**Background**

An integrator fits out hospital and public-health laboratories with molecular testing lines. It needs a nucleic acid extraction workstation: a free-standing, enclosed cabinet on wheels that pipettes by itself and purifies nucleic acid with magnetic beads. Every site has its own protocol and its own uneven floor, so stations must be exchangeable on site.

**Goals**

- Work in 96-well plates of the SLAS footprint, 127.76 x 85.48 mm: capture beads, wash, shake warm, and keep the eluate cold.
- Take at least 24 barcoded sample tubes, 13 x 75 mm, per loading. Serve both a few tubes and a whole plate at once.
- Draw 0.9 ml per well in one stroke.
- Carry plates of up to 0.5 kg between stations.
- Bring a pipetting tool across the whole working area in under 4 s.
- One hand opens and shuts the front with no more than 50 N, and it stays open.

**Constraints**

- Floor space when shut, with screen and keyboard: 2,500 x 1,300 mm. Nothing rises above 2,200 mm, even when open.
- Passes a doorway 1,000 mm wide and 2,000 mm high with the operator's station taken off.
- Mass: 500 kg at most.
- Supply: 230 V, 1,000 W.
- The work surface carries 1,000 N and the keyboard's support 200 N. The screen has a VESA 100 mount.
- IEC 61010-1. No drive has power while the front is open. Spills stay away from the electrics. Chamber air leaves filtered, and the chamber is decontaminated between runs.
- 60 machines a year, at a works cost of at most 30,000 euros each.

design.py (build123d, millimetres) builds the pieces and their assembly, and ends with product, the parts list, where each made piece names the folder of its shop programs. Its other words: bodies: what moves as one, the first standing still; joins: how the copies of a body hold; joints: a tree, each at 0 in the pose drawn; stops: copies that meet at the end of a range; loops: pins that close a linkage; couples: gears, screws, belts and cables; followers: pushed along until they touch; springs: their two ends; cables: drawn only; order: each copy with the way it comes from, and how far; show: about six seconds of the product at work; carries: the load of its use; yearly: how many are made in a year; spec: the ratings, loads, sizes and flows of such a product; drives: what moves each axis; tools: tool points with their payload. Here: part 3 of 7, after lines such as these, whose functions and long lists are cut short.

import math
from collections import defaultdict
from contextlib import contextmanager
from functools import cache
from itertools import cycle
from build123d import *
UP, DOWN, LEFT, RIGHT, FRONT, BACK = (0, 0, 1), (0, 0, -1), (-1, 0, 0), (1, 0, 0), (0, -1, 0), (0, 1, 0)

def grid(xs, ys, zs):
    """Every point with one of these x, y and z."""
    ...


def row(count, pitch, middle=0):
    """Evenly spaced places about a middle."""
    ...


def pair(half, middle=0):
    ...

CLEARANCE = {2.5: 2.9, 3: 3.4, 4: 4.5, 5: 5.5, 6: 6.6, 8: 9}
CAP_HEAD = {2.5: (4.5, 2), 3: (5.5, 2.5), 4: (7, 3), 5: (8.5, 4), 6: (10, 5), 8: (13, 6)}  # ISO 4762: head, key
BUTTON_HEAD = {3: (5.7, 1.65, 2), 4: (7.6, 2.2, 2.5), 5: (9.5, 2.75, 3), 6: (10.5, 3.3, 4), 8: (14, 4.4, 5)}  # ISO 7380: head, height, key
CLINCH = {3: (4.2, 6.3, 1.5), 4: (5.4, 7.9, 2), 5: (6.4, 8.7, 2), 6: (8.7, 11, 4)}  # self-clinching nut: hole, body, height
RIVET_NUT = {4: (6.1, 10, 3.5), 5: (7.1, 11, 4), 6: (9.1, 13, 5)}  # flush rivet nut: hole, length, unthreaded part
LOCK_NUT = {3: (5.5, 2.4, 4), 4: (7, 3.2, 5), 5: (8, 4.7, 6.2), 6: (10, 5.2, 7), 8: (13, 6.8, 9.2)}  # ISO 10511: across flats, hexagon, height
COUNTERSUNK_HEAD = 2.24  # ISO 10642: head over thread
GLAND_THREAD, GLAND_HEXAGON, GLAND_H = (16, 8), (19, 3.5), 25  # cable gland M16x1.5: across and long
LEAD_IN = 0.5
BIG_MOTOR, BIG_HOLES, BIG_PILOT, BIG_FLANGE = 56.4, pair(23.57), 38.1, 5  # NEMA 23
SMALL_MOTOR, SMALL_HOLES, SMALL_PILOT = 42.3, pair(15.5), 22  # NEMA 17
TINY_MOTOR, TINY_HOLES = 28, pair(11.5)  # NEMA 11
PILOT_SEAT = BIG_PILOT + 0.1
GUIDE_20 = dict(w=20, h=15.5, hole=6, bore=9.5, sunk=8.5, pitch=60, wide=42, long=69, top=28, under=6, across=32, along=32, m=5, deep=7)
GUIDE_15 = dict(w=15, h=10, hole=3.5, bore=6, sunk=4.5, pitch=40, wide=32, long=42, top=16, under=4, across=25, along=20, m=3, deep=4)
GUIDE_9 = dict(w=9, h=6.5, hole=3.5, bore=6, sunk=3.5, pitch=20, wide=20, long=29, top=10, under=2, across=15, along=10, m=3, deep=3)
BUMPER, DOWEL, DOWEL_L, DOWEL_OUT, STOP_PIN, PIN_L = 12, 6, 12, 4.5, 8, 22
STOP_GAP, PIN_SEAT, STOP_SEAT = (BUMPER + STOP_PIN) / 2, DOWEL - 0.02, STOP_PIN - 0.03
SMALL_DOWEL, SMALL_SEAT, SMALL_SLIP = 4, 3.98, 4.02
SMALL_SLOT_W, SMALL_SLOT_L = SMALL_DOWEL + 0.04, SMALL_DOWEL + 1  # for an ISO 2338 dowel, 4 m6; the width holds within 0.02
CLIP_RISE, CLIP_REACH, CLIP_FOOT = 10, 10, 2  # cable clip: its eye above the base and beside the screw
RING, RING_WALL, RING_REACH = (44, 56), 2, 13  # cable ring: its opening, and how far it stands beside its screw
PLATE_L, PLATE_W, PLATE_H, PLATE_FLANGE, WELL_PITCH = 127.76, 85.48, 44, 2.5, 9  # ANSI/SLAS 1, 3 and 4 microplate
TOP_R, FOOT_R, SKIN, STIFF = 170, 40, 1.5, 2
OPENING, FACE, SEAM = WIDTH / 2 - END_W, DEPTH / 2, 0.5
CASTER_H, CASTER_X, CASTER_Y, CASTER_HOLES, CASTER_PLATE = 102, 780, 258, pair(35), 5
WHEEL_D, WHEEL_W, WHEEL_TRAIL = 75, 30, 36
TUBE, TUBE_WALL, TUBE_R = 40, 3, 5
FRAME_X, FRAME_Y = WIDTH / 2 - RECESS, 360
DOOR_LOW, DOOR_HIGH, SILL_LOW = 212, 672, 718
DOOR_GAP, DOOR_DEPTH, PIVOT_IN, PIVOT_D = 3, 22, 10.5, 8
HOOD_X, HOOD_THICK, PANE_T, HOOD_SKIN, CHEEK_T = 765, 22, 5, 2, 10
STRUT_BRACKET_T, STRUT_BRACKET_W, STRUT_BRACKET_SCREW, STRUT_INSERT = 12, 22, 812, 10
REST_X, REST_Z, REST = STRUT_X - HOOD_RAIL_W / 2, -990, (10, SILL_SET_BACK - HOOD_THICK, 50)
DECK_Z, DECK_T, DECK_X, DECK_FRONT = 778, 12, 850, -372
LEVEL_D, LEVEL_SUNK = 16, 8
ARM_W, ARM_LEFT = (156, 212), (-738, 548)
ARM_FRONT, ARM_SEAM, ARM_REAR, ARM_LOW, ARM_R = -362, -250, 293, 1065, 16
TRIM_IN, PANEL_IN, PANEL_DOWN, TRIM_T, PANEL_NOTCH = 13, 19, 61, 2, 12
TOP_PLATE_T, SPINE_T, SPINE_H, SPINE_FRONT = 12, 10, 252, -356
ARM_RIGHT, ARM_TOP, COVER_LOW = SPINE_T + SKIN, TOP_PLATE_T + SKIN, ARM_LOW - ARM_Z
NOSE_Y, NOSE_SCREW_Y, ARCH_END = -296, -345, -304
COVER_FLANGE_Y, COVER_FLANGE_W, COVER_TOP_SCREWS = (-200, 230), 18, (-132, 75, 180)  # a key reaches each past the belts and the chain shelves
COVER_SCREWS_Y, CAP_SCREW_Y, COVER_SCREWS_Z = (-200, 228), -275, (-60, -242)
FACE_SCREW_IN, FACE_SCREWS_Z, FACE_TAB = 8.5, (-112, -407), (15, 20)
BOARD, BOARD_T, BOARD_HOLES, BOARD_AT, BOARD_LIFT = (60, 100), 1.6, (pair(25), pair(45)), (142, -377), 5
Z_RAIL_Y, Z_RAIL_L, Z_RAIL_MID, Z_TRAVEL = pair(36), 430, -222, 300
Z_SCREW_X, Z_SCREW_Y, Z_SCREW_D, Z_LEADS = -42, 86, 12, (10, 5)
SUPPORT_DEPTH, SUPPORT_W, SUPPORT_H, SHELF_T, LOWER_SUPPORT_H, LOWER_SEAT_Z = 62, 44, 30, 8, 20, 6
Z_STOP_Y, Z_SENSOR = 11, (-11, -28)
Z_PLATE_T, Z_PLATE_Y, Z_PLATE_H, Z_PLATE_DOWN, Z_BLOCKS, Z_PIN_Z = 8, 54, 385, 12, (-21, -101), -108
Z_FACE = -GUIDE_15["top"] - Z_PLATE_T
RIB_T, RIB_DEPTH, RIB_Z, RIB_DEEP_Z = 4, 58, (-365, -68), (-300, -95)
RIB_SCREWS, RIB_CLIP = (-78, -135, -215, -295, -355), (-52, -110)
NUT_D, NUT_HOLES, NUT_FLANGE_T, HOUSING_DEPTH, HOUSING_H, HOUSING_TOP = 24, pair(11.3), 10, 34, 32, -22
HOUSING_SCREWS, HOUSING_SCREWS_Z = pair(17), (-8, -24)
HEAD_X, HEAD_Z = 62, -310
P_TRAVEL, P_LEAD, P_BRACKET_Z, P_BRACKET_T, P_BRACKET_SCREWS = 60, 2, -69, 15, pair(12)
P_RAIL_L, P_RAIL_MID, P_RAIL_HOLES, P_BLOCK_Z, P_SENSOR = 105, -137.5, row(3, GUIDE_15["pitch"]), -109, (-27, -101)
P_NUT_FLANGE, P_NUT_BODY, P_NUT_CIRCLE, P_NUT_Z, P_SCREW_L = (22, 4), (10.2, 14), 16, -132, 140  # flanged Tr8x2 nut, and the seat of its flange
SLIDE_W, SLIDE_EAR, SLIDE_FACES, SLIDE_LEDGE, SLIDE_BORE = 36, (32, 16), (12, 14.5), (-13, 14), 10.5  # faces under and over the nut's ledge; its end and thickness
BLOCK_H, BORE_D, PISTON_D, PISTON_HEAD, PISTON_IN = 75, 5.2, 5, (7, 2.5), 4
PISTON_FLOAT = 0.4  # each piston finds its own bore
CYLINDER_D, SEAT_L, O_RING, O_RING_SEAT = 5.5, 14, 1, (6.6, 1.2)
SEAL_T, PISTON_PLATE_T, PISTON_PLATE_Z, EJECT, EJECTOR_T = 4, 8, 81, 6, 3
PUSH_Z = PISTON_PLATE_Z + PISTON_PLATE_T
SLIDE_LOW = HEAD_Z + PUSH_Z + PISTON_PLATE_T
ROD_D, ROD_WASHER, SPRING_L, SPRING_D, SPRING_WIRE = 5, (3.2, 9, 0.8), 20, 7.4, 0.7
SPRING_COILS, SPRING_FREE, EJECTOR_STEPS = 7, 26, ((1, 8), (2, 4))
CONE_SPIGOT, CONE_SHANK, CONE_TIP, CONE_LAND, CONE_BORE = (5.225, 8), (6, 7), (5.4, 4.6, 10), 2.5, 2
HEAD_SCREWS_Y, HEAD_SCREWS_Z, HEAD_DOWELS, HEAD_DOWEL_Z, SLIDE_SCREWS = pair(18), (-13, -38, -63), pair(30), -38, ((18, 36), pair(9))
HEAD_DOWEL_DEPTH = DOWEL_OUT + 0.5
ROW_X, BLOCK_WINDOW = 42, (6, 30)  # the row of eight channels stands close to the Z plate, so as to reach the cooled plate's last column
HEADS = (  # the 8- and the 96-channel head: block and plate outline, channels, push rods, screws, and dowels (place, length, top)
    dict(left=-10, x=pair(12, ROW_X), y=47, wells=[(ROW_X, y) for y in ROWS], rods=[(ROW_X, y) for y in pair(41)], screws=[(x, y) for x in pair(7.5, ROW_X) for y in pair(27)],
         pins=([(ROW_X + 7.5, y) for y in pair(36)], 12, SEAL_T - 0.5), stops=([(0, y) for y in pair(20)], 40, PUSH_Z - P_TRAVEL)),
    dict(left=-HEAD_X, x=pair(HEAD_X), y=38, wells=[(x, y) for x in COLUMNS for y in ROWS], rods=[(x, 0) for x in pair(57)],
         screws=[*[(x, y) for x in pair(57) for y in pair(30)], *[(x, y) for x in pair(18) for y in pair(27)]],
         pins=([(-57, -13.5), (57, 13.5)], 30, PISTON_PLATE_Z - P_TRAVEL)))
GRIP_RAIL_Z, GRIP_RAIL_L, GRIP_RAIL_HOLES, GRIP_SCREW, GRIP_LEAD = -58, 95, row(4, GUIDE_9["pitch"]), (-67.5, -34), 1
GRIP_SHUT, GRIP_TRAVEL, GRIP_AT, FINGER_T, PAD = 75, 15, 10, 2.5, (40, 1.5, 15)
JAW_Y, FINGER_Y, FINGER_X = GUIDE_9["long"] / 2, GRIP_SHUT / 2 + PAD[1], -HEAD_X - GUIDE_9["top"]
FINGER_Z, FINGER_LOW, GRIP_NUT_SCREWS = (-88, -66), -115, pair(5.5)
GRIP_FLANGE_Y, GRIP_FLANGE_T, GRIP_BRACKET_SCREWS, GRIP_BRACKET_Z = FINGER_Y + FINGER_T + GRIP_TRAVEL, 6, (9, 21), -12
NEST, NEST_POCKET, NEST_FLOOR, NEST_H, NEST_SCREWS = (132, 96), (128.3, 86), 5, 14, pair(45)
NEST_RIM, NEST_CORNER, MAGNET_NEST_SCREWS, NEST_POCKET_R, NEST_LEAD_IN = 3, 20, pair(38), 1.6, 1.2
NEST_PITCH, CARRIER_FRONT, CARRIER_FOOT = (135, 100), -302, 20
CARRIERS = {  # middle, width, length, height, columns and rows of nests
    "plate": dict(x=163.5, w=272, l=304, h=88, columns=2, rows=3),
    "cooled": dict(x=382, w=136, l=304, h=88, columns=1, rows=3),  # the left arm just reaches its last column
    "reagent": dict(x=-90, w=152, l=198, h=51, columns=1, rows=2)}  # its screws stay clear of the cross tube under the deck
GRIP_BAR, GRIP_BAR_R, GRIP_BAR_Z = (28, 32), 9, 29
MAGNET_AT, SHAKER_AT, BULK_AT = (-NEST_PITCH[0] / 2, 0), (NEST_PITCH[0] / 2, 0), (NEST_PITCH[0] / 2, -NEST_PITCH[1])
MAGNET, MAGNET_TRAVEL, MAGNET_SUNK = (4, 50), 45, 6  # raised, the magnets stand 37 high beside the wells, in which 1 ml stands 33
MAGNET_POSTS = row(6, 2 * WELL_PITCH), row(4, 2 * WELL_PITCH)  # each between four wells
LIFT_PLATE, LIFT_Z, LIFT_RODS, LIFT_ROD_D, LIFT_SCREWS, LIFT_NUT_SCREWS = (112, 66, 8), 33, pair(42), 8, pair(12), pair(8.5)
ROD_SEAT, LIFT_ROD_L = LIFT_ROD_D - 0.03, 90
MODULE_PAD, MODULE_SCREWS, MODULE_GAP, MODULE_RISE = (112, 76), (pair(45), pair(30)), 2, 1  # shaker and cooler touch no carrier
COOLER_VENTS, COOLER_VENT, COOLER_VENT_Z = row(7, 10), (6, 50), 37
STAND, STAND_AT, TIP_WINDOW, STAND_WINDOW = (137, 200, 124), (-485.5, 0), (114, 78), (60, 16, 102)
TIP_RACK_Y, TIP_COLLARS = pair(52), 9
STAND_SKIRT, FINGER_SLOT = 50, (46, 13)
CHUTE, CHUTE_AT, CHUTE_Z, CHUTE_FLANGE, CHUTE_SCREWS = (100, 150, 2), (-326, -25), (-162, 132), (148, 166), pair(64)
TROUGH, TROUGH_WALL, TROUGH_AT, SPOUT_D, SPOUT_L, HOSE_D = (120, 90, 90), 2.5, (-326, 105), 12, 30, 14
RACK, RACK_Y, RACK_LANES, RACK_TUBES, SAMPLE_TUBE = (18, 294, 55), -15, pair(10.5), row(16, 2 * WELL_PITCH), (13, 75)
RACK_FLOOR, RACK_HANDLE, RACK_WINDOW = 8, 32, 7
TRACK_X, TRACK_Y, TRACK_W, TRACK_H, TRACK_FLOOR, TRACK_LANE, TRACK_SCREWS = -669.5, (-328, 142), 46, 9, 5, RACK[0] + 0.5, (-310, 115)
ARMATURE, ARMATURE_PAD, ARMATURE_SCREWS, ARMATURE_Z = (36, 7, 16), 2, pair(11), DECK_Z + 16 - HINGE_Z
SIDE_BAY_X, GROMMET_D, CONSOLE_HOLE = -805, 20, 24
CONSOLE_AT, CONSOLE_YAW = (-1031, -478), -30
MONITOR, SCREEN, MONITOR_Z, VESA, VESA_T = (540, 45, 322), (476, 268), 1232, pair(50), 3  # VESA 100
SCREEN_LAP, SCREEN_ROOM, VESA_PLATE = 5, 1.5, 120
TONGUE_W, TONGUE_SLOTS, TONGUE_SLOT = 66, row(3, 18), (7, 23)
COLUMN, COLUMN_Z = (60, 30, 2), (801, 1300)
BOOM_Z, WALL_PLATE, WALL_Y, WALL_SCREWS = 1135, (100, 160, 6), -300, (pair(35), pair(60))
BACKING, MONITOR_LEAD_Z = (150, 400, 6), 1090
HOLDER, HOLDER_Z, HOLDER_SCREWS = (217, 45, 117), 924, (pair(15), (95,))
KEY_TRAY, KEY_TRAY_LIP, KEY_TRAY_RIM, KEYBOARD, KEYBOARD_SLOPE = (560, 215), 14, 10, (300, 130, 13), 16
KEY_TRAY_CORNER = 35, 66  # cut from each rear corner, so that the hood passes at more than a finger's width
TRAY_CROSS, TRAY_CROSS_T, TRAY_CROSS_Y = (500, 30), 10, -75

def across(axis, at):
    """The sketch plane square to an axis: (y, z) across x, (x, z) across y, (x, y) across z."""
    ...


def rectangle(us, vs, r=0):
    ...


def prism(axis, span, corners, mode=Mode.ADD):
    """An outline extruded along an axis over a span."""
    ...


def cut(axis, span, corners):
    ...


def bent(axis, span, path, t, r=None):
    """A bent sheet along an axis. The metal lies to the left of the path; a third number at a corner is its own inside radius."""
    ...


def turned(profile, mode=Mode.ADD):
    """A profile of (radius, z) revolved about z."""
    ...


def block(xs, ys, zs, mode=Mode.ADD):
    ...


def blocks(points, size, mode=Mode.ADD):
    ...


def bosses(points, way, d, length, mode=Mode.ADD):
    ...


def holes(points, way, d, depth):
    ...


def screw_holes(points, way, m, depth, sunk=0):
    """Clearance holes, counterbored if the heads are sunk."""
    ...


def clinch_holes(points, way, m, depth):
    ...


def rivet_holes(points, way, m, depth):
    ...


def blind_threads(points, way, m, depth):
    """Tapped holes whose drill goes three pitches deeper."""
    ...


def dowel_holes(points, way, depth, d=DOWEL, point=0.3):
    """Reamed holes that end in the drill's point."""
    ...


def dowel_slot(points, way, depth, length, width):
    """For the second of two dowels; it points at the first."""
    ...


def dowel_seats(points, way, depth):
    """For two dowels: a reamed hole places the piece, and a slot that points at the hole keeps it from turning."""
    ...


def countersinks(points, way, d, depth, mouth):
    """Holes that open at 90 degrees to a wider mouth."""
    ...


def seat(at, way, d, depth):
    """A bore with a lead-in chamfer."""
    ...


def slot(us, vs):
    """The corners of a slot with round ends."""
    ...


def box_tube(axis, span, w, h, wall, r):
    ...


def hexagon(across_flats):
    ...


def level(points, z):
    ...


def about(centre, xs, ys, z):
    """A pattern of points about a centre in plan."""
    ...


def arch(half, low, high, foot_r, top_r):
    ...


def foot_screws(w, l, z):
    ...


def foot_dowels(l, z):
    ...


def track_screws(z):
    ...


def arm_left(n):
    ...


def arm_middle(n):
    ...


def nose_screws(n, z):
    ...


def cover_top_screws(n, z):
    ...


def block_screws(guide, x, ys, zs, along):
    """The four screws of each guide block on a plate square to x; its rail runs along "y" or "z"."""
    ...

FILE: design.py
@cache
def make_nut_housing():
    x = Z_FACE - Z_SCREW_X
    with BuildPart() as part:
        prism("z", (-HOUSING_H, 0), rectangle((x - HOUSING_DEPTH, x), pair(SUPPORT_W / 2), 1))
        seat((0, 0, -HOUSING_H), UP, NUT_D, HOUSING_H)
        blind_threads(grid(NUT_HOLES, NUT_HOLES, -HOUSING_H), UP, 4, 8)
        screw_holes(grid(x, HOUSING_SCREWS, HOUSING_SCREWS_Z), LEFT, 4, HOUSING_DEPTH)
    return part.part


def z_block_screws(x):
    return block_screws(GUIDE_15, x, Z_RAIL_Y, Z_BLOCKS, "z")


def housing_screws(x):
    return grid(x, [Z_SCREW_Y + y for y in HOUSING_SCREWS], [HOUSING_TOP + z for z in HOUSING_SCREWS_Z])


def head_screws(x):
    return grid(x, HEAD_SCREWS_Y, [HEAD_Z + z for z in HEAD_SCREWS_Z])


def p_bracket_screws(x):
    return grid(x, P_BRACKET_SCREWS, P_BRACKET_Z - P_BRACKET_T / 2)


@cache
def make_z_plate():
    t, y, wing, low = Z_PLATE_T, Z_PLATE_Y, Z_SCREW_Y + SUPPORT_W / 2, HOUSING_TOP - HOUSING_H - 6
    with BuildPart() as part:
        prism("x", (0, t), [(-y, -Z_PLATE_H, 3), (y, -Z_PLATE_H, 3), (y, low, 6.5), (wing, low, 3), (wing, HOUSING_TOP, 3), (y, HOUSING_TOP, 6.5), (y, 0, 3), (-y, 0, 3)])
        screw_holes(z_block_screws(0), RIGHT, 3, t, sunk=3.5)
        holes(grid(0, 0, [P_RAIL_MID + z for z in P_RAIL_HOLES]) + [(0, *P_SENSOR)], RIGHT, 3, t)
        holes(housing_screws(0), RIGHT, 4, t)
        screw_holes(head_screws(0), RIGHT, 4, t)
        screw_holes(p_bracket_screws(0), RIGHT, 5, t)
        holes([(0, Z_STOP_Y, Z_PIN_Z)], RIGHT, STOP_SEAT, t)
        holes(grid(0, HEAD_DOWELS, HEAD_Z + HEAD_DOWEL_Z), RIGHT, PIN_SEAT, t)
        for side in (-1, 1):
            blind_threads(rib_screws(side * y), (0, -side, 0), 4, 9.5)
    return part.part


def rib_screws(y):
    return grid(Z_PLATE_T / 2, y, RIB_SCREWS)


@cache
def make_z_rib():
    """One on each edge of the Z plate keeps the head square while it presses tips on."""
    (low, high), (deep_low, deep_high), y = RIB_Z, RIB_DEEP_Z, -RIB_T / 2
    with BuildPart() as part:
        prism("y", pair(RIB_T / 2), [(Z_PLATE_T + RIB_T, low, 2), (Z_PLATE_T + RIB_T, high, 2), (-12, high, 6), (-RIB_DEPTH, deep_high, 6), (-RIB_DEPTH, deep_low, 6), (-12, low, 6)])
        screw_holes(rib_screws(y), BACK, 4, RIB_T)
        holes([(RIB_CLIP[0], y, RIB_CLIP[1])], BACK, 4, RIB_T)
    return part.part


@cache
def make_plunger_bracket():
    half = BIG_MOTOR / 2
    with BuildPart() as part:
        prism("z", (-P_BRACKET_T, 0), [(-half, -half, 3), (HEAD_X, -half, 1), (HEAD_X, half, 1), (-half, half, 3)])
        seat((0, 0, 0), DOWN, PILOT_SEAT, P_BRACKET_T)
        holes(grid(BIG_HOLES, BIG_HOLES, 0), DOWN, 5, P_BRACKET_T)
        blind_threads(grid(HEAD_X, P_BRACKET_SCREWS, -P_BRACKET_T / 2), LEFT, 5, 14)
    return part.part


SLIDE_BACK, LEDGE_Z = HEAD_X - GUIDE_15["top"], (P_NUT_Z - SLIDE_LOW - SLIDE_LEDGE[1], P_NUT_Z - SLIDE_LOW)


def slide_screws(x):
    return block_screws(GUIDE_15, x, [0], [P_BLOCK_Z - SLIDE_LOW], "z")


def plunger_nut_screws(z):
    square = pair(P_NUT_CIRCLE / 2 * math.cos(math.radians(45)))
    return grid(square, square, z)


@cache
def make_plunger_slide():
    """The nut's flange is screwed down on its ledge, so the thrust goes through faces both ways. Its ear passes over the home sensor."""
    (ear, ear_h), y, top, end = SLIDE_EAR, SLIDE_W / 2, P_BRACKET_Z - P_BRACKET_T - SLIDE_LOW, SLIDE_LEDGE[0]
    with BuildPart() as part:
        prism("x", (end, SLIDE_BACK), [(-y, 0, 1), (y, 0, 1), (y, top, 1), (-ear, top, 1), (-ear, top - ear_h, 1), (-y, top - ear_h, 8.5)])
        for face, zs in zip(SLIDE_FACES, ((0, LEDGE_Z[0]), (LEDGE_Z[1], top))):
            block((end, face), pair(ear), zs, Mode.SUBTRACT)
        screw_holes(slide_screws(SLIDE_FACES[1]), RIGHT, 3, SLIDE_BACK - SLIDE_FACES[1])
        seat((0, 0, LEDGE_Z[1]), DOWN, SLIDE_BORE, SLIDE_LEDGE[1])
        blind_threads(plunger_nut_screws(LEDGE_Z[1]), DOWN, 3, 9)
        blind_threads(grid(*SLIDE_SCREWS, 0), UP, 4, 10)
    return part.part


# ================================================================ Pipetting heads


def head_plate(n, zs, xs=None):
    head = HEADS[n]
    prism("z", zs, rectangle(xs or (head["x"][0] + 1, head["x"][1] - 1), pair(head["y"] - 1), 3))


def head_dowels(n):
    """Those that locate the seal plate; the last of them end the plungers' stroke, in line with the lead screw."""
    return [HEADS[n][key] for key in ("pins", "stops") if key in HEADS[n]]


def cylinder_block(n):
    head = HEADS[n]
    prism("z", (-BLOCK_H, 0), rectangle((head["left"], HEAD_X), pair(head["y"]), 1))
    holes(level(head["wells"] + head["rods"], 0), DOWN, BORE_D, BLOCK_H)
    holes(level(head["wells"] + head["rods"], 0), DOWN, CYLINDER_D, BLOCK_H - SEAT_L)
    holes(level(head["wells"], 0), DOWN, *O_RING_SEAT)
    blind_threads(level(head["screws"], 0), DOWN, 3, 7)
    blind_threads(grid(HEAD_X, HEAD_SCREWS_Y, HEAD_SCREWS_Z), LEFT, 4, 7.1)
    dowel_seats(grid(HEAD_X, HEAD_DOWELS, HEAD_DOWEL_Z), LEFT, HEAD_DOWEL_DEPTH)
    for points, length, top in head_dowels(n):
        dowel_holes(level(points, 0), DOWN, length - top, SMALL_SEAT, point=0.18)


@cache
def make_8_channel_block():
    with BuildPart() as part:
        cylinder_block(0)
        cut("z", (-BLOCK_H, 0), rectangle(BLOCK_WINDOW, pair(HEADS[0]["y"] - 8), 11))
    return part.part


@cache
def make_96_channel_block():
    with BuildPart() as part:
        cylinder_block(1)
        blind_threads(grid(-HEAD_X, GRIP_RAIL_HOLES, GRIP_RAIL_Z) + grid(-HEAD_X, GRIP_BRACKET_SCREWS, GRIP_BRACKET_Z), RIGHT, 3, 6.8)
    return part.part


def seal_plate(n):
    dowels = level(HEADS[n]["pins"][0], 0)
    head_plate(n, (0, SEAL_T))
    countersinks(level(HEADS[n]["wells"], SEAL_T), DOWN, BORE_D, SEAL_T, BORE_D + 2 * LEAD_IN)
    holes(level(HEADS[n]["rods"], 0), UP, BORE_D, SEAL_T)
    holes(dowels[:1], UP, SMALL_SLIP, SEAL_T)
    dowel_slot(dowels, UP, SEAL_T, SMALL_SLOT_L, SMALL_SLOT_W)
    screw_holes(level(HEADS[n]["screws"], 0), UP, 3, SEAL_T)


@cache
def make_8_channel_seal_plate():
    with BuildPart() as part:
        seal_plate(0)
    return part.part


@cache
def make_96_channel_seal_plate():
    with BuildPart() as part:
        seal_plate(1)
    return part.part


def piston_plate(n):
    t, wells = PISTON_PLATE_T, HEADS[n]["wells"]
    head_plate(n, (0, t))
    holes(level(wells, t), DOWN, PISTON_D + 2 * PISTON_FLOAT, t)
    holes(level(wells, t), DOWN, PISTON_HEAD[0] + 2 * PISTON_FLOAT, PISTON_HEAD[1])
    holes(level(HEADS[n]["screws"], t), DOWN, 3, t)


@cache
def make_8_channel_piston_plate():
    with BuildPart() as part:
        piston_plate(0)
    return part.part


@cache
def make_96_channel_piston_plate():
    with BuildPart() as part:
        piston_plate(1)
    return part.part


def push_plate(n, xs=None):
    head_plate(n, (0, PISTON_PLATE_T), xs)
    screw_holes(level(HEADS[n]["screws"], 0), UP, 3, PISTON_PLATE_T)
    screw_holes(grid(*SLIDE_SCREWS, 0), UP, 4, PISTON_PLATE_T, sunk=4.5)


@cache
def make_8_channel_push_plate():
    with BuildPart() as part:
        push_plate(0, (HEADS[0]["left"] + 1, HEADS[0]["x"][1] - 1))
    return part.part


@cache
def make_96_channel_push_plate():
    with BuildPart() as part:
        push_plate(1)
    return part.part


def ejector_holes(n):
    holes(level(HEADS[n]["wells"], 0), DOWN, CONE_SHANK[0] + 0.4, 2 * EJECTOR_T)
    screw_holes(level(HEADS[n]["rods"], 0), DOWN, 3, EJECTOR_T)


@cache
def make_8_channel_ejector():
    with BuildPart() as part:
        head_plate(0, (-EJECTOR_T, 0))
        ejector_holes(0)
    return part.part


@cache
def make_96_channel_ejector():
    """Stepped, so that the tips leave in three groups."""
    with BuildPart() as part:
        head_plate(1, (-EJECTOR_T, 0))
        for step, columns in EJECTOR_STEPS:
            block(pair(columns * WELL_PITCH / 2), pair(HEADS[1]["y"] - 1), (-EJECTOR_T - step, 0))
        ejector_holes(1)
    return part.part


PISTON_L = PUSH_Z + PISTON_IN
PISTON_PROFILE = [(PISTON_D / 2 - LEAD_IN, -PISTON_L), (PISTON_D / 2, 1.5 - PISTON_L), (PISTON_D / 2, -PISTON_HEAD[1]),
                  (PISTON_HEAD[0] / 2, -PISTON_HEAD[1]), (PISTON_HEAD[0] / 2, 0)]


@cache
def make_piston():
    with BuildPart() as part:
        turned([(0, -PISTON_L), *PISTON_PROFILE, (0, 0)])
    return part.part


CONE_END = -CONE_SHANK[1] - CONE_TIP[2]
LAND_RISE = (CONE_TIP[0] - CONE_TIP[1]) / 2 * CONE_LAND / CONE_TIP[2]
CONE_NOSE = [(CONE_TIP[1] / 2 - 0.4, CONE_END), (CONE_TIP[1] / 2, CONE_END + 0.6), (CONE_TIP[1] / 2 + LAND_RISE, CONE_END + CONE_LAND),
             (CONE_TIP[1] / 2 + LAND_RISE, -CONE_SHANK[1] - CONE_LAND - 1), (CONE_TIP[0] / 2 - LAND_RISE, -CONE_SHANK[1] - CONE_LAND),
             (CONE_TIP[0] / 2, -CONE_SHANK[1]), (CONE_SHANK[0] / 2, -CONE_SHANK[1])]
CONE_TAIL = [(CONE_SHANK[0] / 2, 0), (CONE_SPIGOT[0] / 2, 0), (CONE_SPIGOT[0] / 2, CONE_SPIGOT[1] - 0.8), (CONE_SPIGOT[0] / 2 - 0.3, CONE_SPIGOT[1])]


@cache
def make_tip_cone():
    """A tip seals and centres on two lands with a relief between, so about 2.5 N seat it."""
    with BuildPart() as part:
        turned([(CONE_BORE / 2, CONE_END), *CONE_NOSE, *CONE_TAIL, (CONE_BORE / 2, CONE_SPIGOT[1])])
    return part.part


ROD_L, ROD_THREAD = BLOCK_H + SEAL_T + SPRING_L, 8.5


@cache
def make_push_rod():
    with BuildPart() as part:
        bosses([(0, 0, 0)], UP, ROD_D, ROD_L)
        blind_threads([(0, 0, 0)], UP, 3, ROD_THREAD)
        blind_threads([(0, 0, ROD_L)], DOWN, 3, ROD_THREAD)
    return part.part


@cache
def make_ejector_spring():
    with BuildPart() as part:
        turned(rectangle((SPRING_D / 2 - SPRING_WIRE, SPRING_D / 2), (0, SPRING_L)))
    return part.part


def finger_screws(x, side=1):
    return block_screws(GUIDE_9, x, [side * JAW_Y], [GRIP_RAIL_Z], "y")


def finger_nut_screws(x, side=1):
    return grid(x, side * JAW_Y, [GRIP_SCREW[1] + z for z in GRIP_NUT_SCREWS])


def finger():
    """Rides on its guide block beside the head, and reaches round it; drawn shut."""
    x, half, (low, high) = FINGER_X, PAD[0] / 2, FINGER_Z
    bent("z", FINGER_Z, [(x, 2), (x, FINGER_Y), (half, FINGER_Y)], FINGER_T)
    block((x - FINGER_T, x), (2, 2 * JAW_Y - 2), (high, GRIP_SCREW[1] + 11))
    block(pair(half), (FINGER_Y, FINGER_Y + FINGER_T), (FINGER_LOW, low))
    screw_holes(finger_screws(x) + finger_nut_screws(x), LEFT, 3, FINGER_T)


@cache
def make_rear_finger():
    with BuildPart() as part:
        finger()
    return part.part


@cache
def make_front_finger():
    with BuildPart() as part:
        finger()
        mirror(about=Plane.XZ, mode=Mode.REPLACE)
    return part.part


@cache
def make_finger_pad():
    with BuildPart() as part:
        prism("y", pair(PAD[1] / 2), rectangle(pair(PAD[0] / 2), (0, PAD[2]), 2))
    return part.part


def grip_motor_screws(y):
    return grid([GRIP_SCREW[0] + x for x in TINY_HOLES], y, [GRIP_SCREW[1] + z for z in TINY_HOLES])


@cache
def make_gripper_bracket():
    y, t = GRIP_FLANGE_Y, GRIP_FLANGE_T
    with BuildPart() as part:
        prism("y", (y, y + t), rectangle(pair(16, GRIP_SCREW[0]), (FINGER_Z[1] - 6, GRIP_BRACKET_Z + 8), 2))
        block((-HEAD_X - t, -HEAD_X), (3, y), pair(8, GRIP_BRACKET_Z))
        holes([(GRIP_SCREW[0], y, GRIP_SCREW[1])], BACK, SMALL_PILOT + 0.4, t)
        screw_holes(grip_motor_screws(y), BACK, 2.5, t, sunk=2.7)
        screw_holes(grid(-HEAD_X, GRIP_BRACKET_SCREWS, GRIP_BRACKET_Z), LEFT, 3, t)
    return part.part


@cache
def make_node_board():
    with BuildPart() as part:
        prism("z", (0, BOARD_T), rectangle(pair(BOARD[0] / 2), pair(BOARD[1] / 2)))
        holes(grid(*BOARD_HOLES, 0), UP, 3.2, BOARD_T)
    return part.part


# ================================================================ Arm covers


def outer_cover(n):
    """Left side and back of an arm, hung on the top plate by its flange."""
    x, high = arm_left(n), ARM_TOP - 2 * SKIN
    bent("z", (COVER_LOW, high), [(SPINE_T, ARM_REAR), (x, ARM_REAR), (x, ARM_SEAM + SEAM)], SKIN)
    bent("y", COVER_FLANGE_Y, [(x + COVER_FLANGE_W, ARM_TOP), (x, ARM_TOP), (x, 0)], SKIN)
    screw_holes(cover_top_screws(n, ARM_TOP), DOWN, 3, SKIN)
    screw_holes(grid(SPINE_T / 2, ARM_REAR, COVER_SCREWS_Z), FRONT, 3, SKIN)


@cache
def make_left_arm_cover():
    with BuildPart() as part:
        outer_cover(0)
    return part.part


@cache
def make_right_arm_cover():
    with BuildPart() as part:
        outer_cover(1)
    return part.part


@cache
def make_spine_cover():
    with BuildPart() as part:
        prism("x", (0, SKIN), rectangle((ARM_SEAM + SEAM, ARM_REAR), (COVER_LOW, ARM_TOP - 2 * SKIN), 1))
        screw_holes(grid(0, COVER_SCREWS_Y, COVER_SCREWS_Z), RIGHT, 3, SKIN)
    return part.part


def face_screws(n, y):
    return grid(pair(ARM_W[n] / 2 - FACE_SCREW_IN, arm_middle(n)), y, FACE_SCREWS_Z)


def arm_cap(n):
    """The front part of the cover; its top is cut back for the X blocks, and four tabs take the face."""
    x, r, front, (reach, tab) = arm_left(n), ARM_R - SKIN, ARM_FRONT + SKIN, FACE_TAB
    bent("y", (front, ARM_SEAM), [(ARM_RIGHT, COVER_LOW), (ARM_RIGHT, ARM_TOP, r), (x, ARM_TOP, r), (x, COVER_LOW)], SKIN)
    block((x, ARM_RIGHT), (ARCH_END, ARM_SEAM), (ARM_TOP - ARM_R - 2, ARM_TOP), Mode.SUBTRACT)
    for z in FACE_SCREWS_Z:
        block((x, ARM_RIGHT), (front, front + 3 * SKIN), pair(tab / 2 + SKIN, z), Mode.SUBTRACT)  # bend relief
        bent("z", pair(tab / 2, z), [(x, front + reach), (x, front), (x + reach, front)], SKIN)
        bent("z", pair(tab / 2, z), [(ARM_RIGHT - reach, front), (ARM_RIGHT, front), (ARM_RIGHT, front + reach)], SKIN)
    clinch_holes(face_screws(n, front), BACK, 3, SKIN)
    screw_holes(nose_screws(n, ARM_TOP), DOWN, 3, SKIN)
    screw_holes(grid(ARM_RIGHT, CAP_SCREW_Y, COVER_SCREWS_Z), LEFT, 3, SKIN)


@cache
def make_left_arm_cap():
    with BuildPart() as part:
        arm_cap(0)
    return part.part


@cache
def make_right_arm_cap():
    with BuildPart() as part:
        arm_cap(1)
    return part.part


ARM_H = ARM_TOP - COVER_LOW


def arm_face(n):
    prism("y", (0, SKIN), arch(ARM_W[n] / 2, 0, ARM_H, 0, ARM_R))
    screw_holes([(x - arm_middle(n), y, z - COVER_LOW) for x, y, z in face_screws(n, 0)], BACK, 3, SKIN)


def arm_trim(n):
    prism("y", (-TRIM_T, 0), arch(ARM_W[n] / 2 - TRIM_IN, 0, ARM_H - TRIM_IN, 1, 6))


def arm_panel(n):
    half, notch, high = ARM_W[n] / 2 - PANEL_IN, ARM_W[n] / 2 - 52, ARM_H - PANEL_DOWN
    prism("y", (-SKIN, 0), [(-half, 0), (-notch, 0), (PANEL_NOTCH - notch, PANEL_NOTCH), (notch - PANEL_NOTCH, PANEL_NOTCH),
                            (notch, 0), (half, 0), (half, high, 8), (-half, high, 8)])


@cache
def make_left_arm_face():
    with BuildPart() as part:
        arm_face(0)
    return part.part


@cache
def make_right_arm_face():
    with BuildPart() as part:
        arm_face(1)
    return part.part


@cache
def make_left_arm_trim():
    with BuildPart() as part:
        arm_trim(0)
    return part.part


@cache
def make_right_arm_trim():
    with BuildPart() as part:
        arm_trim(1)
    return part.part


@cache
def make_left_arm_panel():
    with BuildPart() as part:
        arm_panel(0)
    return part.part


@cache
def make_right_arm_panel():
    with BuildPart() as part:
        arm_panel(1)
    return part.part


# ================================================================ Deck modules


def shell(w, l, h):
    """A box folded from one blank, open below, with feet turned in at front and back; a hole and a slot in them find two dowels in the deck."""
    x, y = w / 2, l / 2
    bent("x", pair(x - 2 * STIFF), [(y - CARRIER_FOOT, 0), (y, 0), (y, h), (-y, h), (-y, 0), (CARRIER_FOOT - y, 0)], STIFF)
    bent("y", pair(y - 2 * STIFF), [(x, SEAM), (x, h), (-x, h), (-x, SEAM)], STIFF)
    clinch_holes(foot_screws(w, l, 0), UP, 4, STIFF)
    front, rear = foot_dowels(l, 0)
    holes([front], UP, DOWEL + 0.2, STIFF)
    cut("z", (0, STIFF), slot(pair(DOWEL / 2 + 0.1), pair(DOWEL / 2 + 1, rear[1])))


def nests(kind):
    c = CARRIERS[kind]
    return [(x, y) for y in row(c["rows"], NEST_PITCH[1]) for x in row(c["columns"], NEST_PITCH[0])]


def grip_bar_screws(kind, y):
    return grid(pair(CARRIERS[kind]["w"] / 2 - 35), y, GRIP_BAR_Z)


MODULE_NESTS = (("plate", SHAKER_AT), ("cooled", (0, 0)))  # the shaker's own platform, and the nest on the cooler


def nest_screws(kind, at, z):
    return about(at, 0, MAGNET_NEST_SCREWS, z) if (kind, at) == ("plate", MAGNET_AT) else about(at, NEST_SCREWS, 0, z)


def carrier_nuts(kind, z):
    return [p for at in nests(kind) if (kind, at) not in MODULE_NESTS for p in nest_screws(kind, at, z)]


def carrier(kind):
    """Of stainless steel, which the magnets leave alone."""
    c = CARRIERS[kind]
    shell(c["w"], c["l"], c["h"])
    clinch_holes(carrier_nuts(kind, c["h"]), DOWN, 3, STIFF)
    screw_holes(grip_bar_screws(kind, -c["l"] / 2), BACK, 4, STIFF)
    return c["h"] - STIFF, c["h"]


def module_window(at, zs):
    cut("z", zs, rectangle(*(pair(size / 2 + MODULE_GAP, middle) for size, middle in zip(MODULE_PAD, at)), 3))


@cache
def make_plate_carrier():
    with BuildPart() as part:
        top = carrier("plate")
        holes(about(MAGNET_AT, *MAGNET_POSTS, top[0]), UP, MAGNET[0] + 2.5, STIFF)
        module_window(SHAKER_AT, top)
    return part.part


@cache
def make_cooled_carrier():
    """Its middle nest is cooled; the cooler draws through the rear wall and blows straight out through the right one."""
    c, (vent_w, vent_h) = CARRIERS["cooled"], COOLER_VENT
    with BuildPart() as part:
        module_window((0, 0), carrier("cooled"))
        blocks(grid(c["w"] / 2, COOLER_VENTS, COOLER_VENT_Z), (10, vent_w, vent_h), Mode.SUBTRACT)
        blocks(grid(COOLER_VENTS, c["l"] / 2, COOLER_VENT_Z), (vent_w, 10, vent_h), Mode.SUBTRACT)
    return part.part


@cache
def make_reagent_carrier():
    with BuildPart() as part:
        carrier("reagent")
    return part.part


def grip_bar(kind):
    prism("x", pair(CARRIERS[kind]["w"] / 2), rectangle((-GRIP_BAR[0], 0), pair(GRIP_BAR[1] / 2, GRIP_BAR_Z), GRIP_BAR_R))
    blind_threads(grip_bar_screws(kind, 0), FRONT, 4, 10)


@cache
def make_plate_carrier_grip():
    with BuildPart() as part:
        grip_bar("plate")
    return part.part


@cache
def make_cooled_carrier_grip():
    with BuildPart() as part:
        grip_bar("cooled")
    return part.part


@cache
def make_reagent_carrier_grip():
    with BuildPart() as part:
        grip_bar("reagent")
    return part.part


def nest():
    """Takes an ANSI/SLAS 1 microplate, down to its smallest corner radius, between four chamfered corners; the sides are low for the gripper."""
    prism("z", (0, NEST_H), rectangle(pair(NEST[0] / 2), pair(NEST[1] / 2), 3))
    cut("z", (NEST_FLOOR, NEST_H), rectangle(pair(NEST_POCKET[0] / 2), pair(NEST_POCKET[1] / 2), NEST_POCKET_R))
    with BuildSketch(across("z", NEST_H)) as mouth:
        RectangleRounded(*(size + 2 * NEST_LEAD_IN for size in NEST_POCKET), NEST_POCKET_R + NEST_LEAD_IN)
    extrude(mouth.sketch, amount=-NEST_LEAD_IN, taper=45, mode=Mode.SUBTRACT)
    block(pair(NEST[0] / 2 - NEST_CORNER), pair(NEST[1]), (NEST_FLOOR + NEST_RIM, NEST_H), Mode.SUBTRACT)
    block(pair(NEST[0]), pair(NEST[1] / 2 - NEST_CORNER), (NEST_FLOOR + NEST_RIM, NEST_H), Mode.SUBTRACT)


@cache
def make_nest():
    with BuildPart() as part:
        nest()
        screw_holes(grid(NEST_SCREWS, 0, NEST_FLOOR), DOWN, 3, NEST_FLOOR, sunk=2)
    return part.part


@cache
def make_magnet_nest():
    with BuildPart() as part:
        nest()
        screw_holes(grid(0, MAGNET_NEST_SCREWS, NEST_FLOOR), DOWN, 3, NEST_FLOOR, sunk=2)
        holes(grid(*MAGNET_POSTS, NEST_FLOOR), DOWN, MAGNET[0] + 1.5, NEST_FLOOR)
    return part.part


@cache
def make_magnet_plate():
    w, l, t = LIFT_PLATE
    with BuildPart() as part:
        prism("z", (0, t), rectangle(pair(w / 2), pair(l / 2), 4))
        holes(grid(*MAGNET_POSTS, t), DOWN, MAGNET[0] + 0.1, MAGNET_SUNK)
        holes(grid(LIFT_RODS, 0, t), DOWN, ROD_SEAT, t)
        holes([(0, 0, t)], DOWN, 8.3, t)
        screw_holes(grid(LIFT_NUT_SCREWS, 0, t), DOWN, 3, t, sunk=3.5)
    return part.part

@cache
def make_tip_stand():
    w, l, h = STAND
    with BuildPart() as part:
        shell(w, l, h)
        for y in TIP_RACK_Y:
            cut("z", (h - STIFF, h), rectangle(pair(TIP_WINDOW[0] / 2), pair(TIP_WINDOW[1] / 2, y), 2))
        cut("z", (h - STIFF, h), rectangle(*(pair(size / 2) for size in FINGER_SLOT), 2))  # the open gripper's inner finger dips in here
        block(pair(STIFF, w / 2), pair(l / 2 - 2 * STIFF), (0, STAND_SKIRT), Mode.SUBTRACT)  # short wall toward the chute
        cut("x", (-w / 2, STIFF - w / 2), rectangle(pair(STAND_WINDOW[0] / 2, -25), pair(STAND_WINDOW[1] / 2, STAND_WINDOW[2]), 2))
    return part.part


@cache
def make_tip_chute():
    """Takes the tips of the eight channels; the 96-channel head puts its tips back in their rack."""
    with BuildPart() as part:
        box_tube("z", CHUTE_Z, *CHUTE, 4)
    return part.part


@cache
def make_chute_flange():
    with BuildPart() as part:
        prism("z", (0, STIFF), rectangle(pair(CHUTE_FLANGE[0] / 2), pair(CHUTE_FLANGE[1] / 2), 6))
        cut("z", (0, STIFF), rectangle(pair(CHUTE[0] / 2 + 0.1), pair(CHUTE[1] / 2 + 0.1), 4.1))
        screw_holes(grid(CHUTE_SCREWS, 0, 0), UP, 4, STIFF)
    return part.part


@cache
def make_waste_trough():
    """Wide enough for all 96 tips; it drains through the deck by a barb for 10 mm hose."""
    (w, l, h), wall, r, slope = TROUGH, TROUGH_WALL, SPOUT_D / 2 - 0.1, (3, 14)
    with BuildPart() as part:
        prism("z", (0, h), rectangle(pair(w / 2), pair(l / 2), 8))
        cut("z", (slope[1], h), rectangle(pair(w / 2 - wall), pair(l / 2 - wall), 8 - wall))
        with BuildSketch(across("z", slope[1])):
            RectangleRounded(w - 2 * wall, l - 2 * wall, 8 - wall)
        with BuildSketch(across("z", slope[0])):
            RectangleRounded(10, 10, 3)
        loft(mode=Mode.SUBTRACT)
        turned([(0, 0), (r, 0), (r, -DECK_T), (5, -DECK_T - 2), (5, 7 - SPOUT_L), (r, 7 - SPOUT_L), (4.7, -SPOUT_L), (0, -SPOUT_L)])
        holes([(0, 0, h)], DOWN, 7, h + SPOUT_L)
    return part.part


RACK_PIN_Y = RACK_Y + RACK[1] / 2 + DOWEL / 2


@cache
def make_sample_track():
    """Two lanes, along which the racks are pushed past the barcode reader to a pin."""
    with BuildPart() as part:
        prism("z", (0, TRACK_H), rectangle(pair(TRACK_W / 2), TRACK_Y, 1))
        for x in RACK_LANES:
            block(pair(TRACK_LANE / 2, x), TRACK_Y, (TRACK_FLOOR, TRACK_H), Mode.SUBTRACT)
        screw_holes(track_screws(TRACK_FLOOR), DOWN, 3, TRACK_FLOOR, sunk=2)
        holes(grid(RACK_LANES, RACK_PIN_Y, TRACK_FLOOR), DOWN, PIN_SEAT, TRACK_FLOOR)
    return part.part


@cache
def make_sample_rack():
    """Sixteen 13 x 75 tubes, each with a window for its barcode; the head takes four tips, on every second channel, and draws from four tubes at a time."""
    (w, l, h), grip = RACK, -RACK[1] / 2 - RACK_HANDLE
    with BuildPart() as part:
        prism("z", (0, h), [(-w / 2, grip, 3), (w / 2, grip, 3), (w / 2, l / 2 - 6), (w / 2 - 2, l / 2), (2 - w / 2, l / 2), (-w / 2, l / 2 - 6)])
        holes(grid(0, RACK_TUBES, h), DOWN, SAMPLE_TUBE[0] + 0.5, h - RACK_FLOOR)
        blocks(grid(-w / 2, RACK_TUBES, h / 2 + RACK_FLOOR), (w / 2, RACK_WINDOW, h - RACK_FLOOR), Mode.SUBTRACT)
        cut("x", pair(w / 2), rectangle((grip + 6, -l / 2 - 4), (RACK_FLOOR + 4, h - 8), 8))
    return part.part


# ================================================================ Console

CONSOLE = Location((*CONSOLE_AT, 0), (0, 0, CONSOLE_YAW))
BOOM_ROOT = (CONSOLE * Pos(0, COLUMN[1], 0)).position
BOOM_L = (WALL_Y - BOOM_ROOT.Y) / math.cos(math.radians(CONSOLE_YAW))
ELBOW = (CONSOLE * Pos(0, COLUMN[1] + BOOM_L, 0)).position
STUB_L = -FRAME_X - SKIN - WALL_PLATE[2] - ELBOW.X
MITRE = (90 + CONSOLE_YAW) / 2


def boom_tube(length):
    """A tube along y from its square end to its mitre."""
    slope = math.tan(math.radians(MITRE))
    box_tube("y", (0, length + TUBE), TUBE, TUBE, TUBE_WALL, TUBE_R)
    cut("z", pair(TUBE), [(-TUBE, length + TUBE * slope), (TUBE, length - TUBE * slope), (TUBE, length + 2 * TUBE), (-TUBE, length + 2 * TUBE)])


@cache
def make_console_boom():
    with BuildPart() as part:
        boom_tube(BOOM_L)
    return part.part


@cache
def make_console_stub():
    with BuildPart() as part:
        boom_tube(STUB_L)
    return part.part


@cache
def make_wall_plate():
    w, h, t = WALL_PLATE
    with BuildPart() as part:
        prism("x", (-t, 0), rectangle(pair(w / 2), pair(h / 2), 8))
        screw_holes(grid(0, *WALL_SCREWS), LEFT, 6, t)
        holes([(0, 0, 0)], LEFT, CONSOLE_HOLE, t)
    return part.part


def holder_screws(y):
    return grid(HOLDER_SCREWS[0], y, HOLDER_SCREWS[1])


@cache
def make_console_column():
    w, d, wall = COLUMN
    with BuildPart() as part:
        box_tube("z", (0, COLUMN_Z[1] - COLUMN_Z[0]), w, d, wall, 4)
        rivet_holes([(x, y, z + HOLDER_Z - COLUMN_Z[0]) for x, y, z in holder_screws(-d / 2)], BACK, 4, wall)
        holes([(0, d / 2, BOOM_Z - COLUMN_Z[0])], FRONT, CONSOLE_HOLE, wall)
        holes([(0, -d / 2, MONITOR_LEAD_Z - COLUMN_Z[0])], BACK, CONSOLE_HOLE, wall)
    return part.part


@cache
def make_monitor_plate():
    """Its slotted tongue shows between monitor and mouse holder."""
    low = HOLDER_Z + HOLDER[2] + 1 - MONITOR_Z
    half = [(TONGUE_W / 2, low, 3), (TONGUE_W / 2, -VESA_PLATE / 2, 8), (VESA_PLATE / 2, -VESA_PLATE / 2, 8), (VESA_PLATE / 2, VESA_PLATE / 2, 8)]
    with BuildPart() as part:
        prism("y", (-VESA_T, 0), half + [(-x, z, r) for x, z, r in half[::-1]])
        holes([(0, 0, MONITOR_LEAD_Z - MONITOR_Z)], FRONT, CONSOLE_HOLE + 8, VESA_T)
        for x in TONGUE_SLOTS:
            cut("y", (-VESA_T, 0), slot(pair(TONGUE_SLOT[0] / 2, x), (low + 5, low + 5 + TONGUE_SLOT[1])))
        screw_holes(grid(VESA, 0, VESA), FRONT, 4, VESA_T)
    return part.part


@cache
def make_mouse_holder():
    w, d, h = HOLDER
    with BuildPart() as part:
        bent("x", pair(w / 2), [(-d, h - 32), (-d, 0, 14), (0, 0, 14), (0, h)], SKIN)
        screw_holes(holder_screws(0), FRONT, 4, SKIN)
    return part.part


@cache
def make_keyboard_tray():
    """Lips turn down at front and back, and a low rim turns up at each end."""
    (w, l), (across_x, along_y), rear = KEY_TRAY, KEY_TRAY_CORNER, COLUMN[1] + 12
    x, front, back = w / 2 - 2 * STIFF, rear - l + 2 * STIFF, rear - 2 * STIFF
    half = [(x, front), (x, rear - along_y), (w / 2 - across_x, back)]
    with BuildPart() as part:
        prism("z", (-STIFF, 0), half + [(-u, v) for u, v in half[::-1]])
        bent("x", pair(w / 2 - across_x), [(rear, -KEY_TRAY_LIP), (rear, 0), (0, 0)], STIFF)
        bent("x", pair(x), [(rear - along_y, 0), (rear - l, 0), (rear - l, -KEY_TRAY_LIP)], STIFF)
        bent("y", (front, rear - along_y), [(-w / 2, KEY_TRAY_RIM), (-w / 2, -STIFF), (w / 2, -STIFF), (w / 2, KEY_TRAY_RIM)], STIFF)
    return part.part


@cache
def make_tray_cross():
    """Lies between the tray's lips, and brings a leaning hand to the column."""
    x, stem, (y0, y1), rear = TRAY_CROSS[0] / 2, COLUMN[0] / 2, pair(TRAY_CROSS[1] / 2, TRAY_CROSS_Y), COLUMN[1] + 4
    front = rear + 16 - KEY_TRAY[1]
    half = [(stem, rear, 3), (stem, y1, 10), (x, y1, 3), (x, y0, 3), (stem / 2, y0, 10), (stem / 2, front, 3)]
    with BuildPart() as part:
        prism("z", (-TRAY_CROSS_T, 0), half + [(-u, v, r) for u, v, r in half[::-1]])
    return part.part


# ================================================================ Bought parts


def shank(m, length):
    return [(0, -length), (m / 2 - 0.12 * m, -length), (m / 2, 0.12 * m - length), (m / 2, 0)]


@cache
def make_cap_screw(m, length):
    d, key = CAP_HEAD[m]
    with BuildPart() as part:
        turned([*shank(m, length), (d / 2, 0), (d / 2, 0.9 * m), (d / 2 - 0.08 * m, m), (0, m)])
        cut("z", (0.45 * m, m), hexagon(key))
    return part.part


@cache
def make_button_screw(m, length):
    d, h, key = BUTTON_HEAD[m]
    with BuildPart() as part:
        turned([*shank(m, length), (d / 2, 0), (d / 2, 0.15 * h), (0.42 * d, 0.55 * h), (0.27 * d, h), (0, h)])
        cut("z", (0.35 * h, h), hexagon(key))
    return part.part


@cache
def make_countersunk_screw(m, length):
    r = COUNTERSUNK_HEAD * m / 2
    with BuildPart() as part:
        turned([*shank(m, length)[:-1], (m / 2, m / 2 - r), (r, 0), (0, 0)])
        cut("z", (-0.4 * m, 0), hexagon(BUTTON_HEAD[m][2]))
    return part.part


@cache
def make_set_screw(m, length):
    with BuildPart() as part:
        turned([*shank(m, length), (0, 0)])
        cut("z", (-0.39 * m, 0), hexagon(m / 2))
    return part.part


@cache
def make_shoulder_screw(length, m, thread):
    """Its shoulder stands on z = 0."""
    with BuildPart() as part:
        turned([*shank(m, thread), (PIVOT_D / 2 - 0.02, 0), (PIVOT_D / 2 - 0.02, length), (6, length), (6, length + 5), (0, length + 5)])
        cut("z", (length + 2, length + 5), hexagon(4))
    return part.part


@cache
def make_nut(m, flats, height):
    with BuildPart() as part:
        prism("z", (0, height), hexagon(flats))
        holes([(0, 0, 0)], UP, m, height)
    return part.part


@cache
def make_ring(bore, d, height):
    with BuildPart() as part:
        turned(rectangle((bore / 2, d / 2), (0, height)))
    return part.part


@cache
def make_thread_insert():
    with BuildPart() as part:
        turned(rectangle((3, STRUT_INSERT / 2), (-CHEEK_T, 0)))
    return part.part


@cache
def make_lock_nut(m):
    flats, low, high = LOCK_NUT[m]
    with BuildPart() as part:
        prism("z", (0, low), hexagon(flats))
        bosses([(0, 0, low)], UP, 0.9 * flats, high - low)
        holes([(0, 0, 0)], UP, m, high)
    return part.part


@cache
def make_clinch_nut(m):
    hole, body, high = CLINCH[m]
    with BuildPart() as part:
        turned([(m / 2, -0.9), (hole / 2, -0.9), (hole / 2, 0), (body / 2, 0), (body / 2, high), (m / 2, high)])
    return part.part


@cache
def make_clinch_stud(m, length):
    with BuildPart() as part:
        turned([(r, -z) for r, z in shank(m, length)] + [(0, 0)])
    return part.part


@cache
def make_gland(cable_d):
    """Its hexagon lies on z = 0 on an O-ring, and its seal is drawn shut on the cable."""
    (thread, length), (flats, low), high = GLAND_THREAD, GLAND_HEXAGON, GLAND_H
    with BuildPart() as part:
        turned([(0, -length), (thread / 2, -length), (thread / 2, high / 3), (flats / 2 - 0.3, high / 3), (flats / 2 - 0.3, high, 5), (0, high)])
        prism("z", (0, low), hexagon(flats))
        prism("z", (high / 3, 2 * high / 3), hexagon(flats))
        holes([(0, 0, high)], DOWN, cable_d + 0.1, high + length)
    return part.part


@cache
def make_rivet_nut(m):
    """Flush with z = 0; the bulge that setting raises behind the wall is left off."""
    hole, length, plain = RIVET_NUT[m]
    with BuildPart() as part:
        turned([(m / 2 + 0.1, 0), (hole / 2, 0), (hole / 2, -length), (m / 2, -length), (m / 2, -plain), (m / 2 + 0.1, -plain)])
    return part.part


@cache
def make_cable_clip():
    """Screwed down at the origin; a tie draws the cables into its eye."""
    with BuildPart() as part:
        prism("z", (0, CLIP_FOOT), rectangle((-CLIP_REACH, 5), pair(5), 1))
        prism("x", pair(4, -CLIP_REACH), [(-6.5, 0), (6.5, 0), (6.5, CLIP_RISE + 6.5, 6.5), (-6.5, CLIP_RISE + 6.5, 6.5)])
        holes([(-CLIP_REACH - 4, 0, CLIP_RISE)], RIGHT, 10, 8)
        screw_holes([(0, 0, 0)], UP, 4, CLIP_FOOT)
    return part.part


@cache
def make_cable_ring():
    """Fixed at the origin; the cables run through it along x."""
    (w, h), t = RING, RING_WALL
    with BuildPart() as part:
        prism("z", (0, t), rectangle((-RING_REACH, 7), pair(7), 1))
        prism("x", pair(5, -RING_REACH), rectangle(pair(w / 2 + t), (0, h + 2 * t), 2 * t))
        cut("x", pair(5, -RING_REACH), rectangle(pair(w / 2), (t, h + t), t))
        screw_holes([(0, 0, 0)], UP, 4, t)
    return part.part


@cache
def make_pin(d, length):
    with BuildPart() as part:
        Cylinder(d / 2, length, align=(Align.CENTER, Align.CENTER, Align.MIN))
        chamfer(part.edges().filter_by(GeomType.CIRCLE), LEAD_IN)
    return part.part


@cache
def make_standoff(length):
    with BuildPart() as part:
        prism("z", (0, length), hexagon(7))
        bosses([(0, 0, 0)], DOWN, 4, 8)
        holes([(0, 0, length)], DOWN, 4, 7.2)
    return part.part


@cache
def make_o_ring():
    with BuildPart() as part:
        Torus((PISTON_D + O_RING) / 2, O_RING / 2)
    return part.part


@cache
def make_bumper(d, length, m, stud):
    with BuildPart() as part:
        turned([(0, -stud), (m / 2, -stud), (m / 2, 0), (d / 2, 0), (d / 2, length, 1), (0, length)])
    return part.part


@cache
def make_hood_rest():
    with BuildPart() as part:
        Box(*REST, align=(Align.CENTER, Align.MIN, Align.CENTER))
    return part.part


@cache
def make_armature():
    """A steel plate with the lock's code tag, on a rubber pad that lets it settle flat on the poles; the pad lies on y = 0."""
    w, t, h = ARMATURE
    with BuildPart() as part:
        prism("y", (0, ARMATURE_PAD), rectangle(pair(w / 2 - 1), pair(h / 2 - 1), 1))
        prism("y", (ARMATURE_PAD, t), rectangle(pair(w / 2), pair(h / 2), 2))
        countersinks(grid(ARMATURE_SCREWS, t, 0), FRONT, CLEARANCE[4], t, 4 * COUNTERSUNK_HEAD)
    return part.part


@cache
def make_grommet(d, length):
    r = d / 2 + 0.15  # squeezed into its hole
    with BuildPart() as part:
        turned([(r - 1.5, -length), (r, -length), (r, 0), (r + 2.5, 0), (r + 2.5, 1.5), (r - 1.5, 1.5)])
    return part.part


@cache
def make_levelling_insert():
    with BuildPart() as part:
        bosses([(0, 0, 0)], DOWN, LEVEL_D, DECK_Z - SILL_LOW - TUBE)
        holes([(0, 0, 0)], DOWN, CLEARANCE[6], DECK_Z - SILL_LOW - TUBE)
        cut("z", (-LEVEL_SUNK, 0), hexagon(11))
    return part.part


@cache
def make_caster():
    """A levelling caster: plate, swivel race, housing, thumbwheel and rubber foot; the wheel trails toward +y."""
    with BuildPart() as part:
        prism("z", (CASTER_H - CASTER_PLATE, CASTER_H), rectangle(pair(45), pair(45), 8))
        screw_holes(grid(CASTER_HOLES, CASTER_HOLES, CASTER_H), DOWN, 8, CASTER_PLATE)
        bosses([(0, 0, CASTER_H - CASTER_PLATE)], DOWN, 62, 9)
        prism("x", pair(28), [(-48, 26, 3), (-12, 26), (WHEEL_TRAIL + 6, 24, 12), (WHEEL_TRAIL + 26, 50, 14), (WHEEL_TRAIL + 6, 84, 16), (14, 90), (-48, 90, 12)])
        holes([(-WHEEL_W / 2 - 1, WHEEL_TRAIL, WHEEL_D / 2)], RIGHT, WHEEL_D + 4, WHEEL_W + 2)
        bosses([(-30, WHEEL_TRAIL, WHEEL_D / 2)], RIGHT, 12, 60)
        bosses([(0, -30, 36)], UP, 52, 22)
        with Locations((0, -30, 47)), PolarLocations(26, 12):
            Box(4, 5, 22)
        bosses([(0, -30, 12)], UP, 48, 14)
    return part.part


@cache
def make_caster_wheel():
    with BuildPart() as part:
        turned([(6.05, -WHEEL_W / 2), (WHEEL_D / 2, -WHEEL_W / 2, 6), (WHEEL_D / 2, WHEEL_W / 2, 6), (6.05, WHEEL_W / 2)])
    return part.part


def rail_section(g, play=0):
    w, h = g["w"] / 2 + play, g["h"] + play
    side = [(w, 0), (w, 0.55 * g["h"]), (w - 0.08 * g["w"], 0.68 * g["h"]), (w, 0.81 * g["h"]), (w, h)]
    return side + [(-y, z) for y, z in side[::-1]]


GUIDES = {20: GUIDE_20, 15: GUIDE_15, 9: GUIDE_9}


@cache
def make_rail(size, length, count):
    """Along x, lying on z = 0."""
    g = GUIDES[size]
    with BuildPart() as part:
        prism("x", pair(length / 2), rail_section(g))
        for d, depth in ((g["hole"], g["h"]), (g["bore"], g["sunk"])):
            holes(grid(row(count, g["pitch"]), 0, g["h"]), DOWN, d, depth)
    return part.part


def guide_holes(g):
    return grid(pair(g["along"] / 2), pair(g["across"] / 2), g["top"])


@cache
def make_guide_block(size):
    g = GUIDES[size]
    with BuildPart() as part:
        block(pair(0.35 * g["long"]), pair(g["wide"] / 2), (g["under"], g["top"]))
        block(pair(g["long"] / 2), pair(g["wide"] / 2 - 0.4), (g["under"], g["top"] - 0.4))  # end caps with wipers
        cut("x", pair(g["long"]), rail_section(g, 0.05))
        holes(guide_holes(g), DOWN, g["m"], g["deep"])
    return part.part


ROTOR_IN, PLUG_D, PLUG_L = 20, 14, 8


@cache
def make_big_motor(length, side_plug=False, shaft=8):
    """Face on z = 0, shaft toward +z; its corners are cut back for the screws."""
    half = BIG_MOTOR / 2
    with BuildPart() as part:
        prism("z", (-length, 0), rectangle(pair(half), pair(half), 4))
        blocks(grid(pair(half), pair(half), -BIG_FLANGE - length / 2), (20, 20, length), Mode.SUBTRACT)
        holes(grid(BIG_HOLES, BIG_HOLES, 0), DOWN, 5.2, BIG_FLANGE)
        bosses([(0, 0, 0)], UP, BIG_PILOT, 1.5)
        holes([(0, 0, -ROTOR_IN)], UP, shaft + 0.1, ROTOR_IN + 1.5)
        holes([(0, 0, -length + 30)], UP, 32.6, length - 30 - 10)
        if side_plug:
            bosses([(0, half, 10 - length)], BACK, PLUG_D, PLUG_L)
        else:
            bosses([(0, 0, -length)], DOWN, PLUG_D, PLUG_L)
    return part.part


@cache
def make_small_motor(size, length, half_holes, m, shaft=5):
    with BuildPart() as part:
        prism("z", (-length, 0), rectangle(pair(size / 2), pair(size / 2), 3))
        holes(grid(pair(half_holes), pair(half_holes), 0), DOWN, m, 1.5 * m)
        bosses([(0, 0, 0)], UP, SMALL_PILOT, 2)
        holes([(0, 0, -ROTOR_IN)], UP, shaft + 0.1, ROTOR_IN + 2)
        holes([(0, 0, 18 - length)], UP, size / 2 + 0.6, length - 18 - 8)
        bosses([(0, 0, -length)], DOWN, PLUG_D, PLUG_L)
    return part.part


@cache
def make_rotor(core, span, d, out, screw=0):
    """A motor's rotor with its shaft, which has a flat or runs on as a lead screw."""
    with BuildPart() as part:
        bosses([(0, 0, span[0] + 0.2)], UP, core, span[1] - span[0] - 0.4)
        bosses([(0, 0, span[1] - 1)], UP, d, out - span[1] + 1)
        if screw > d:
            bosses([(0, 0, 3)], UP, screw, out - 3)
        elif not screw:
            block((d / 2 - 0.5, d), pair(d), (3, out), Mode.SUBTRACT)
    return part.part


@cache
def make_pulley(d, teeth, width, bore, m):
    """Belt's middle on z = 0, hub below, with a set screw toward +x."""
    half, hub = width / 2 + 0.5, 8
    with BuildPart() as part:
        bosses([(0, 0, -half)], UP, d, 2 * half)
        with PolarLocations(d / 2, teeth, start_angle=180 / teeth):
            Cylinder(0.26 * math.pi * d / teeth, 2 * half, mode=Mode.SUBTRACT)
        bosses(grid(0, 0, (-half - 1, half)), UP, d + 4.5, 1)
        bosses([(0, 0, -half - 1)], DOWN, min(d + 3, 22), hub)
        holes([(0, 0, half + 1)], DOWN, bore, 2 * half + 2 + hub)
        holes([(0, 0, set_screw_z(width))], RIGHT, m, d)
    return part.part


def set_screw_z(width):
    return -width / 2 - 5.5
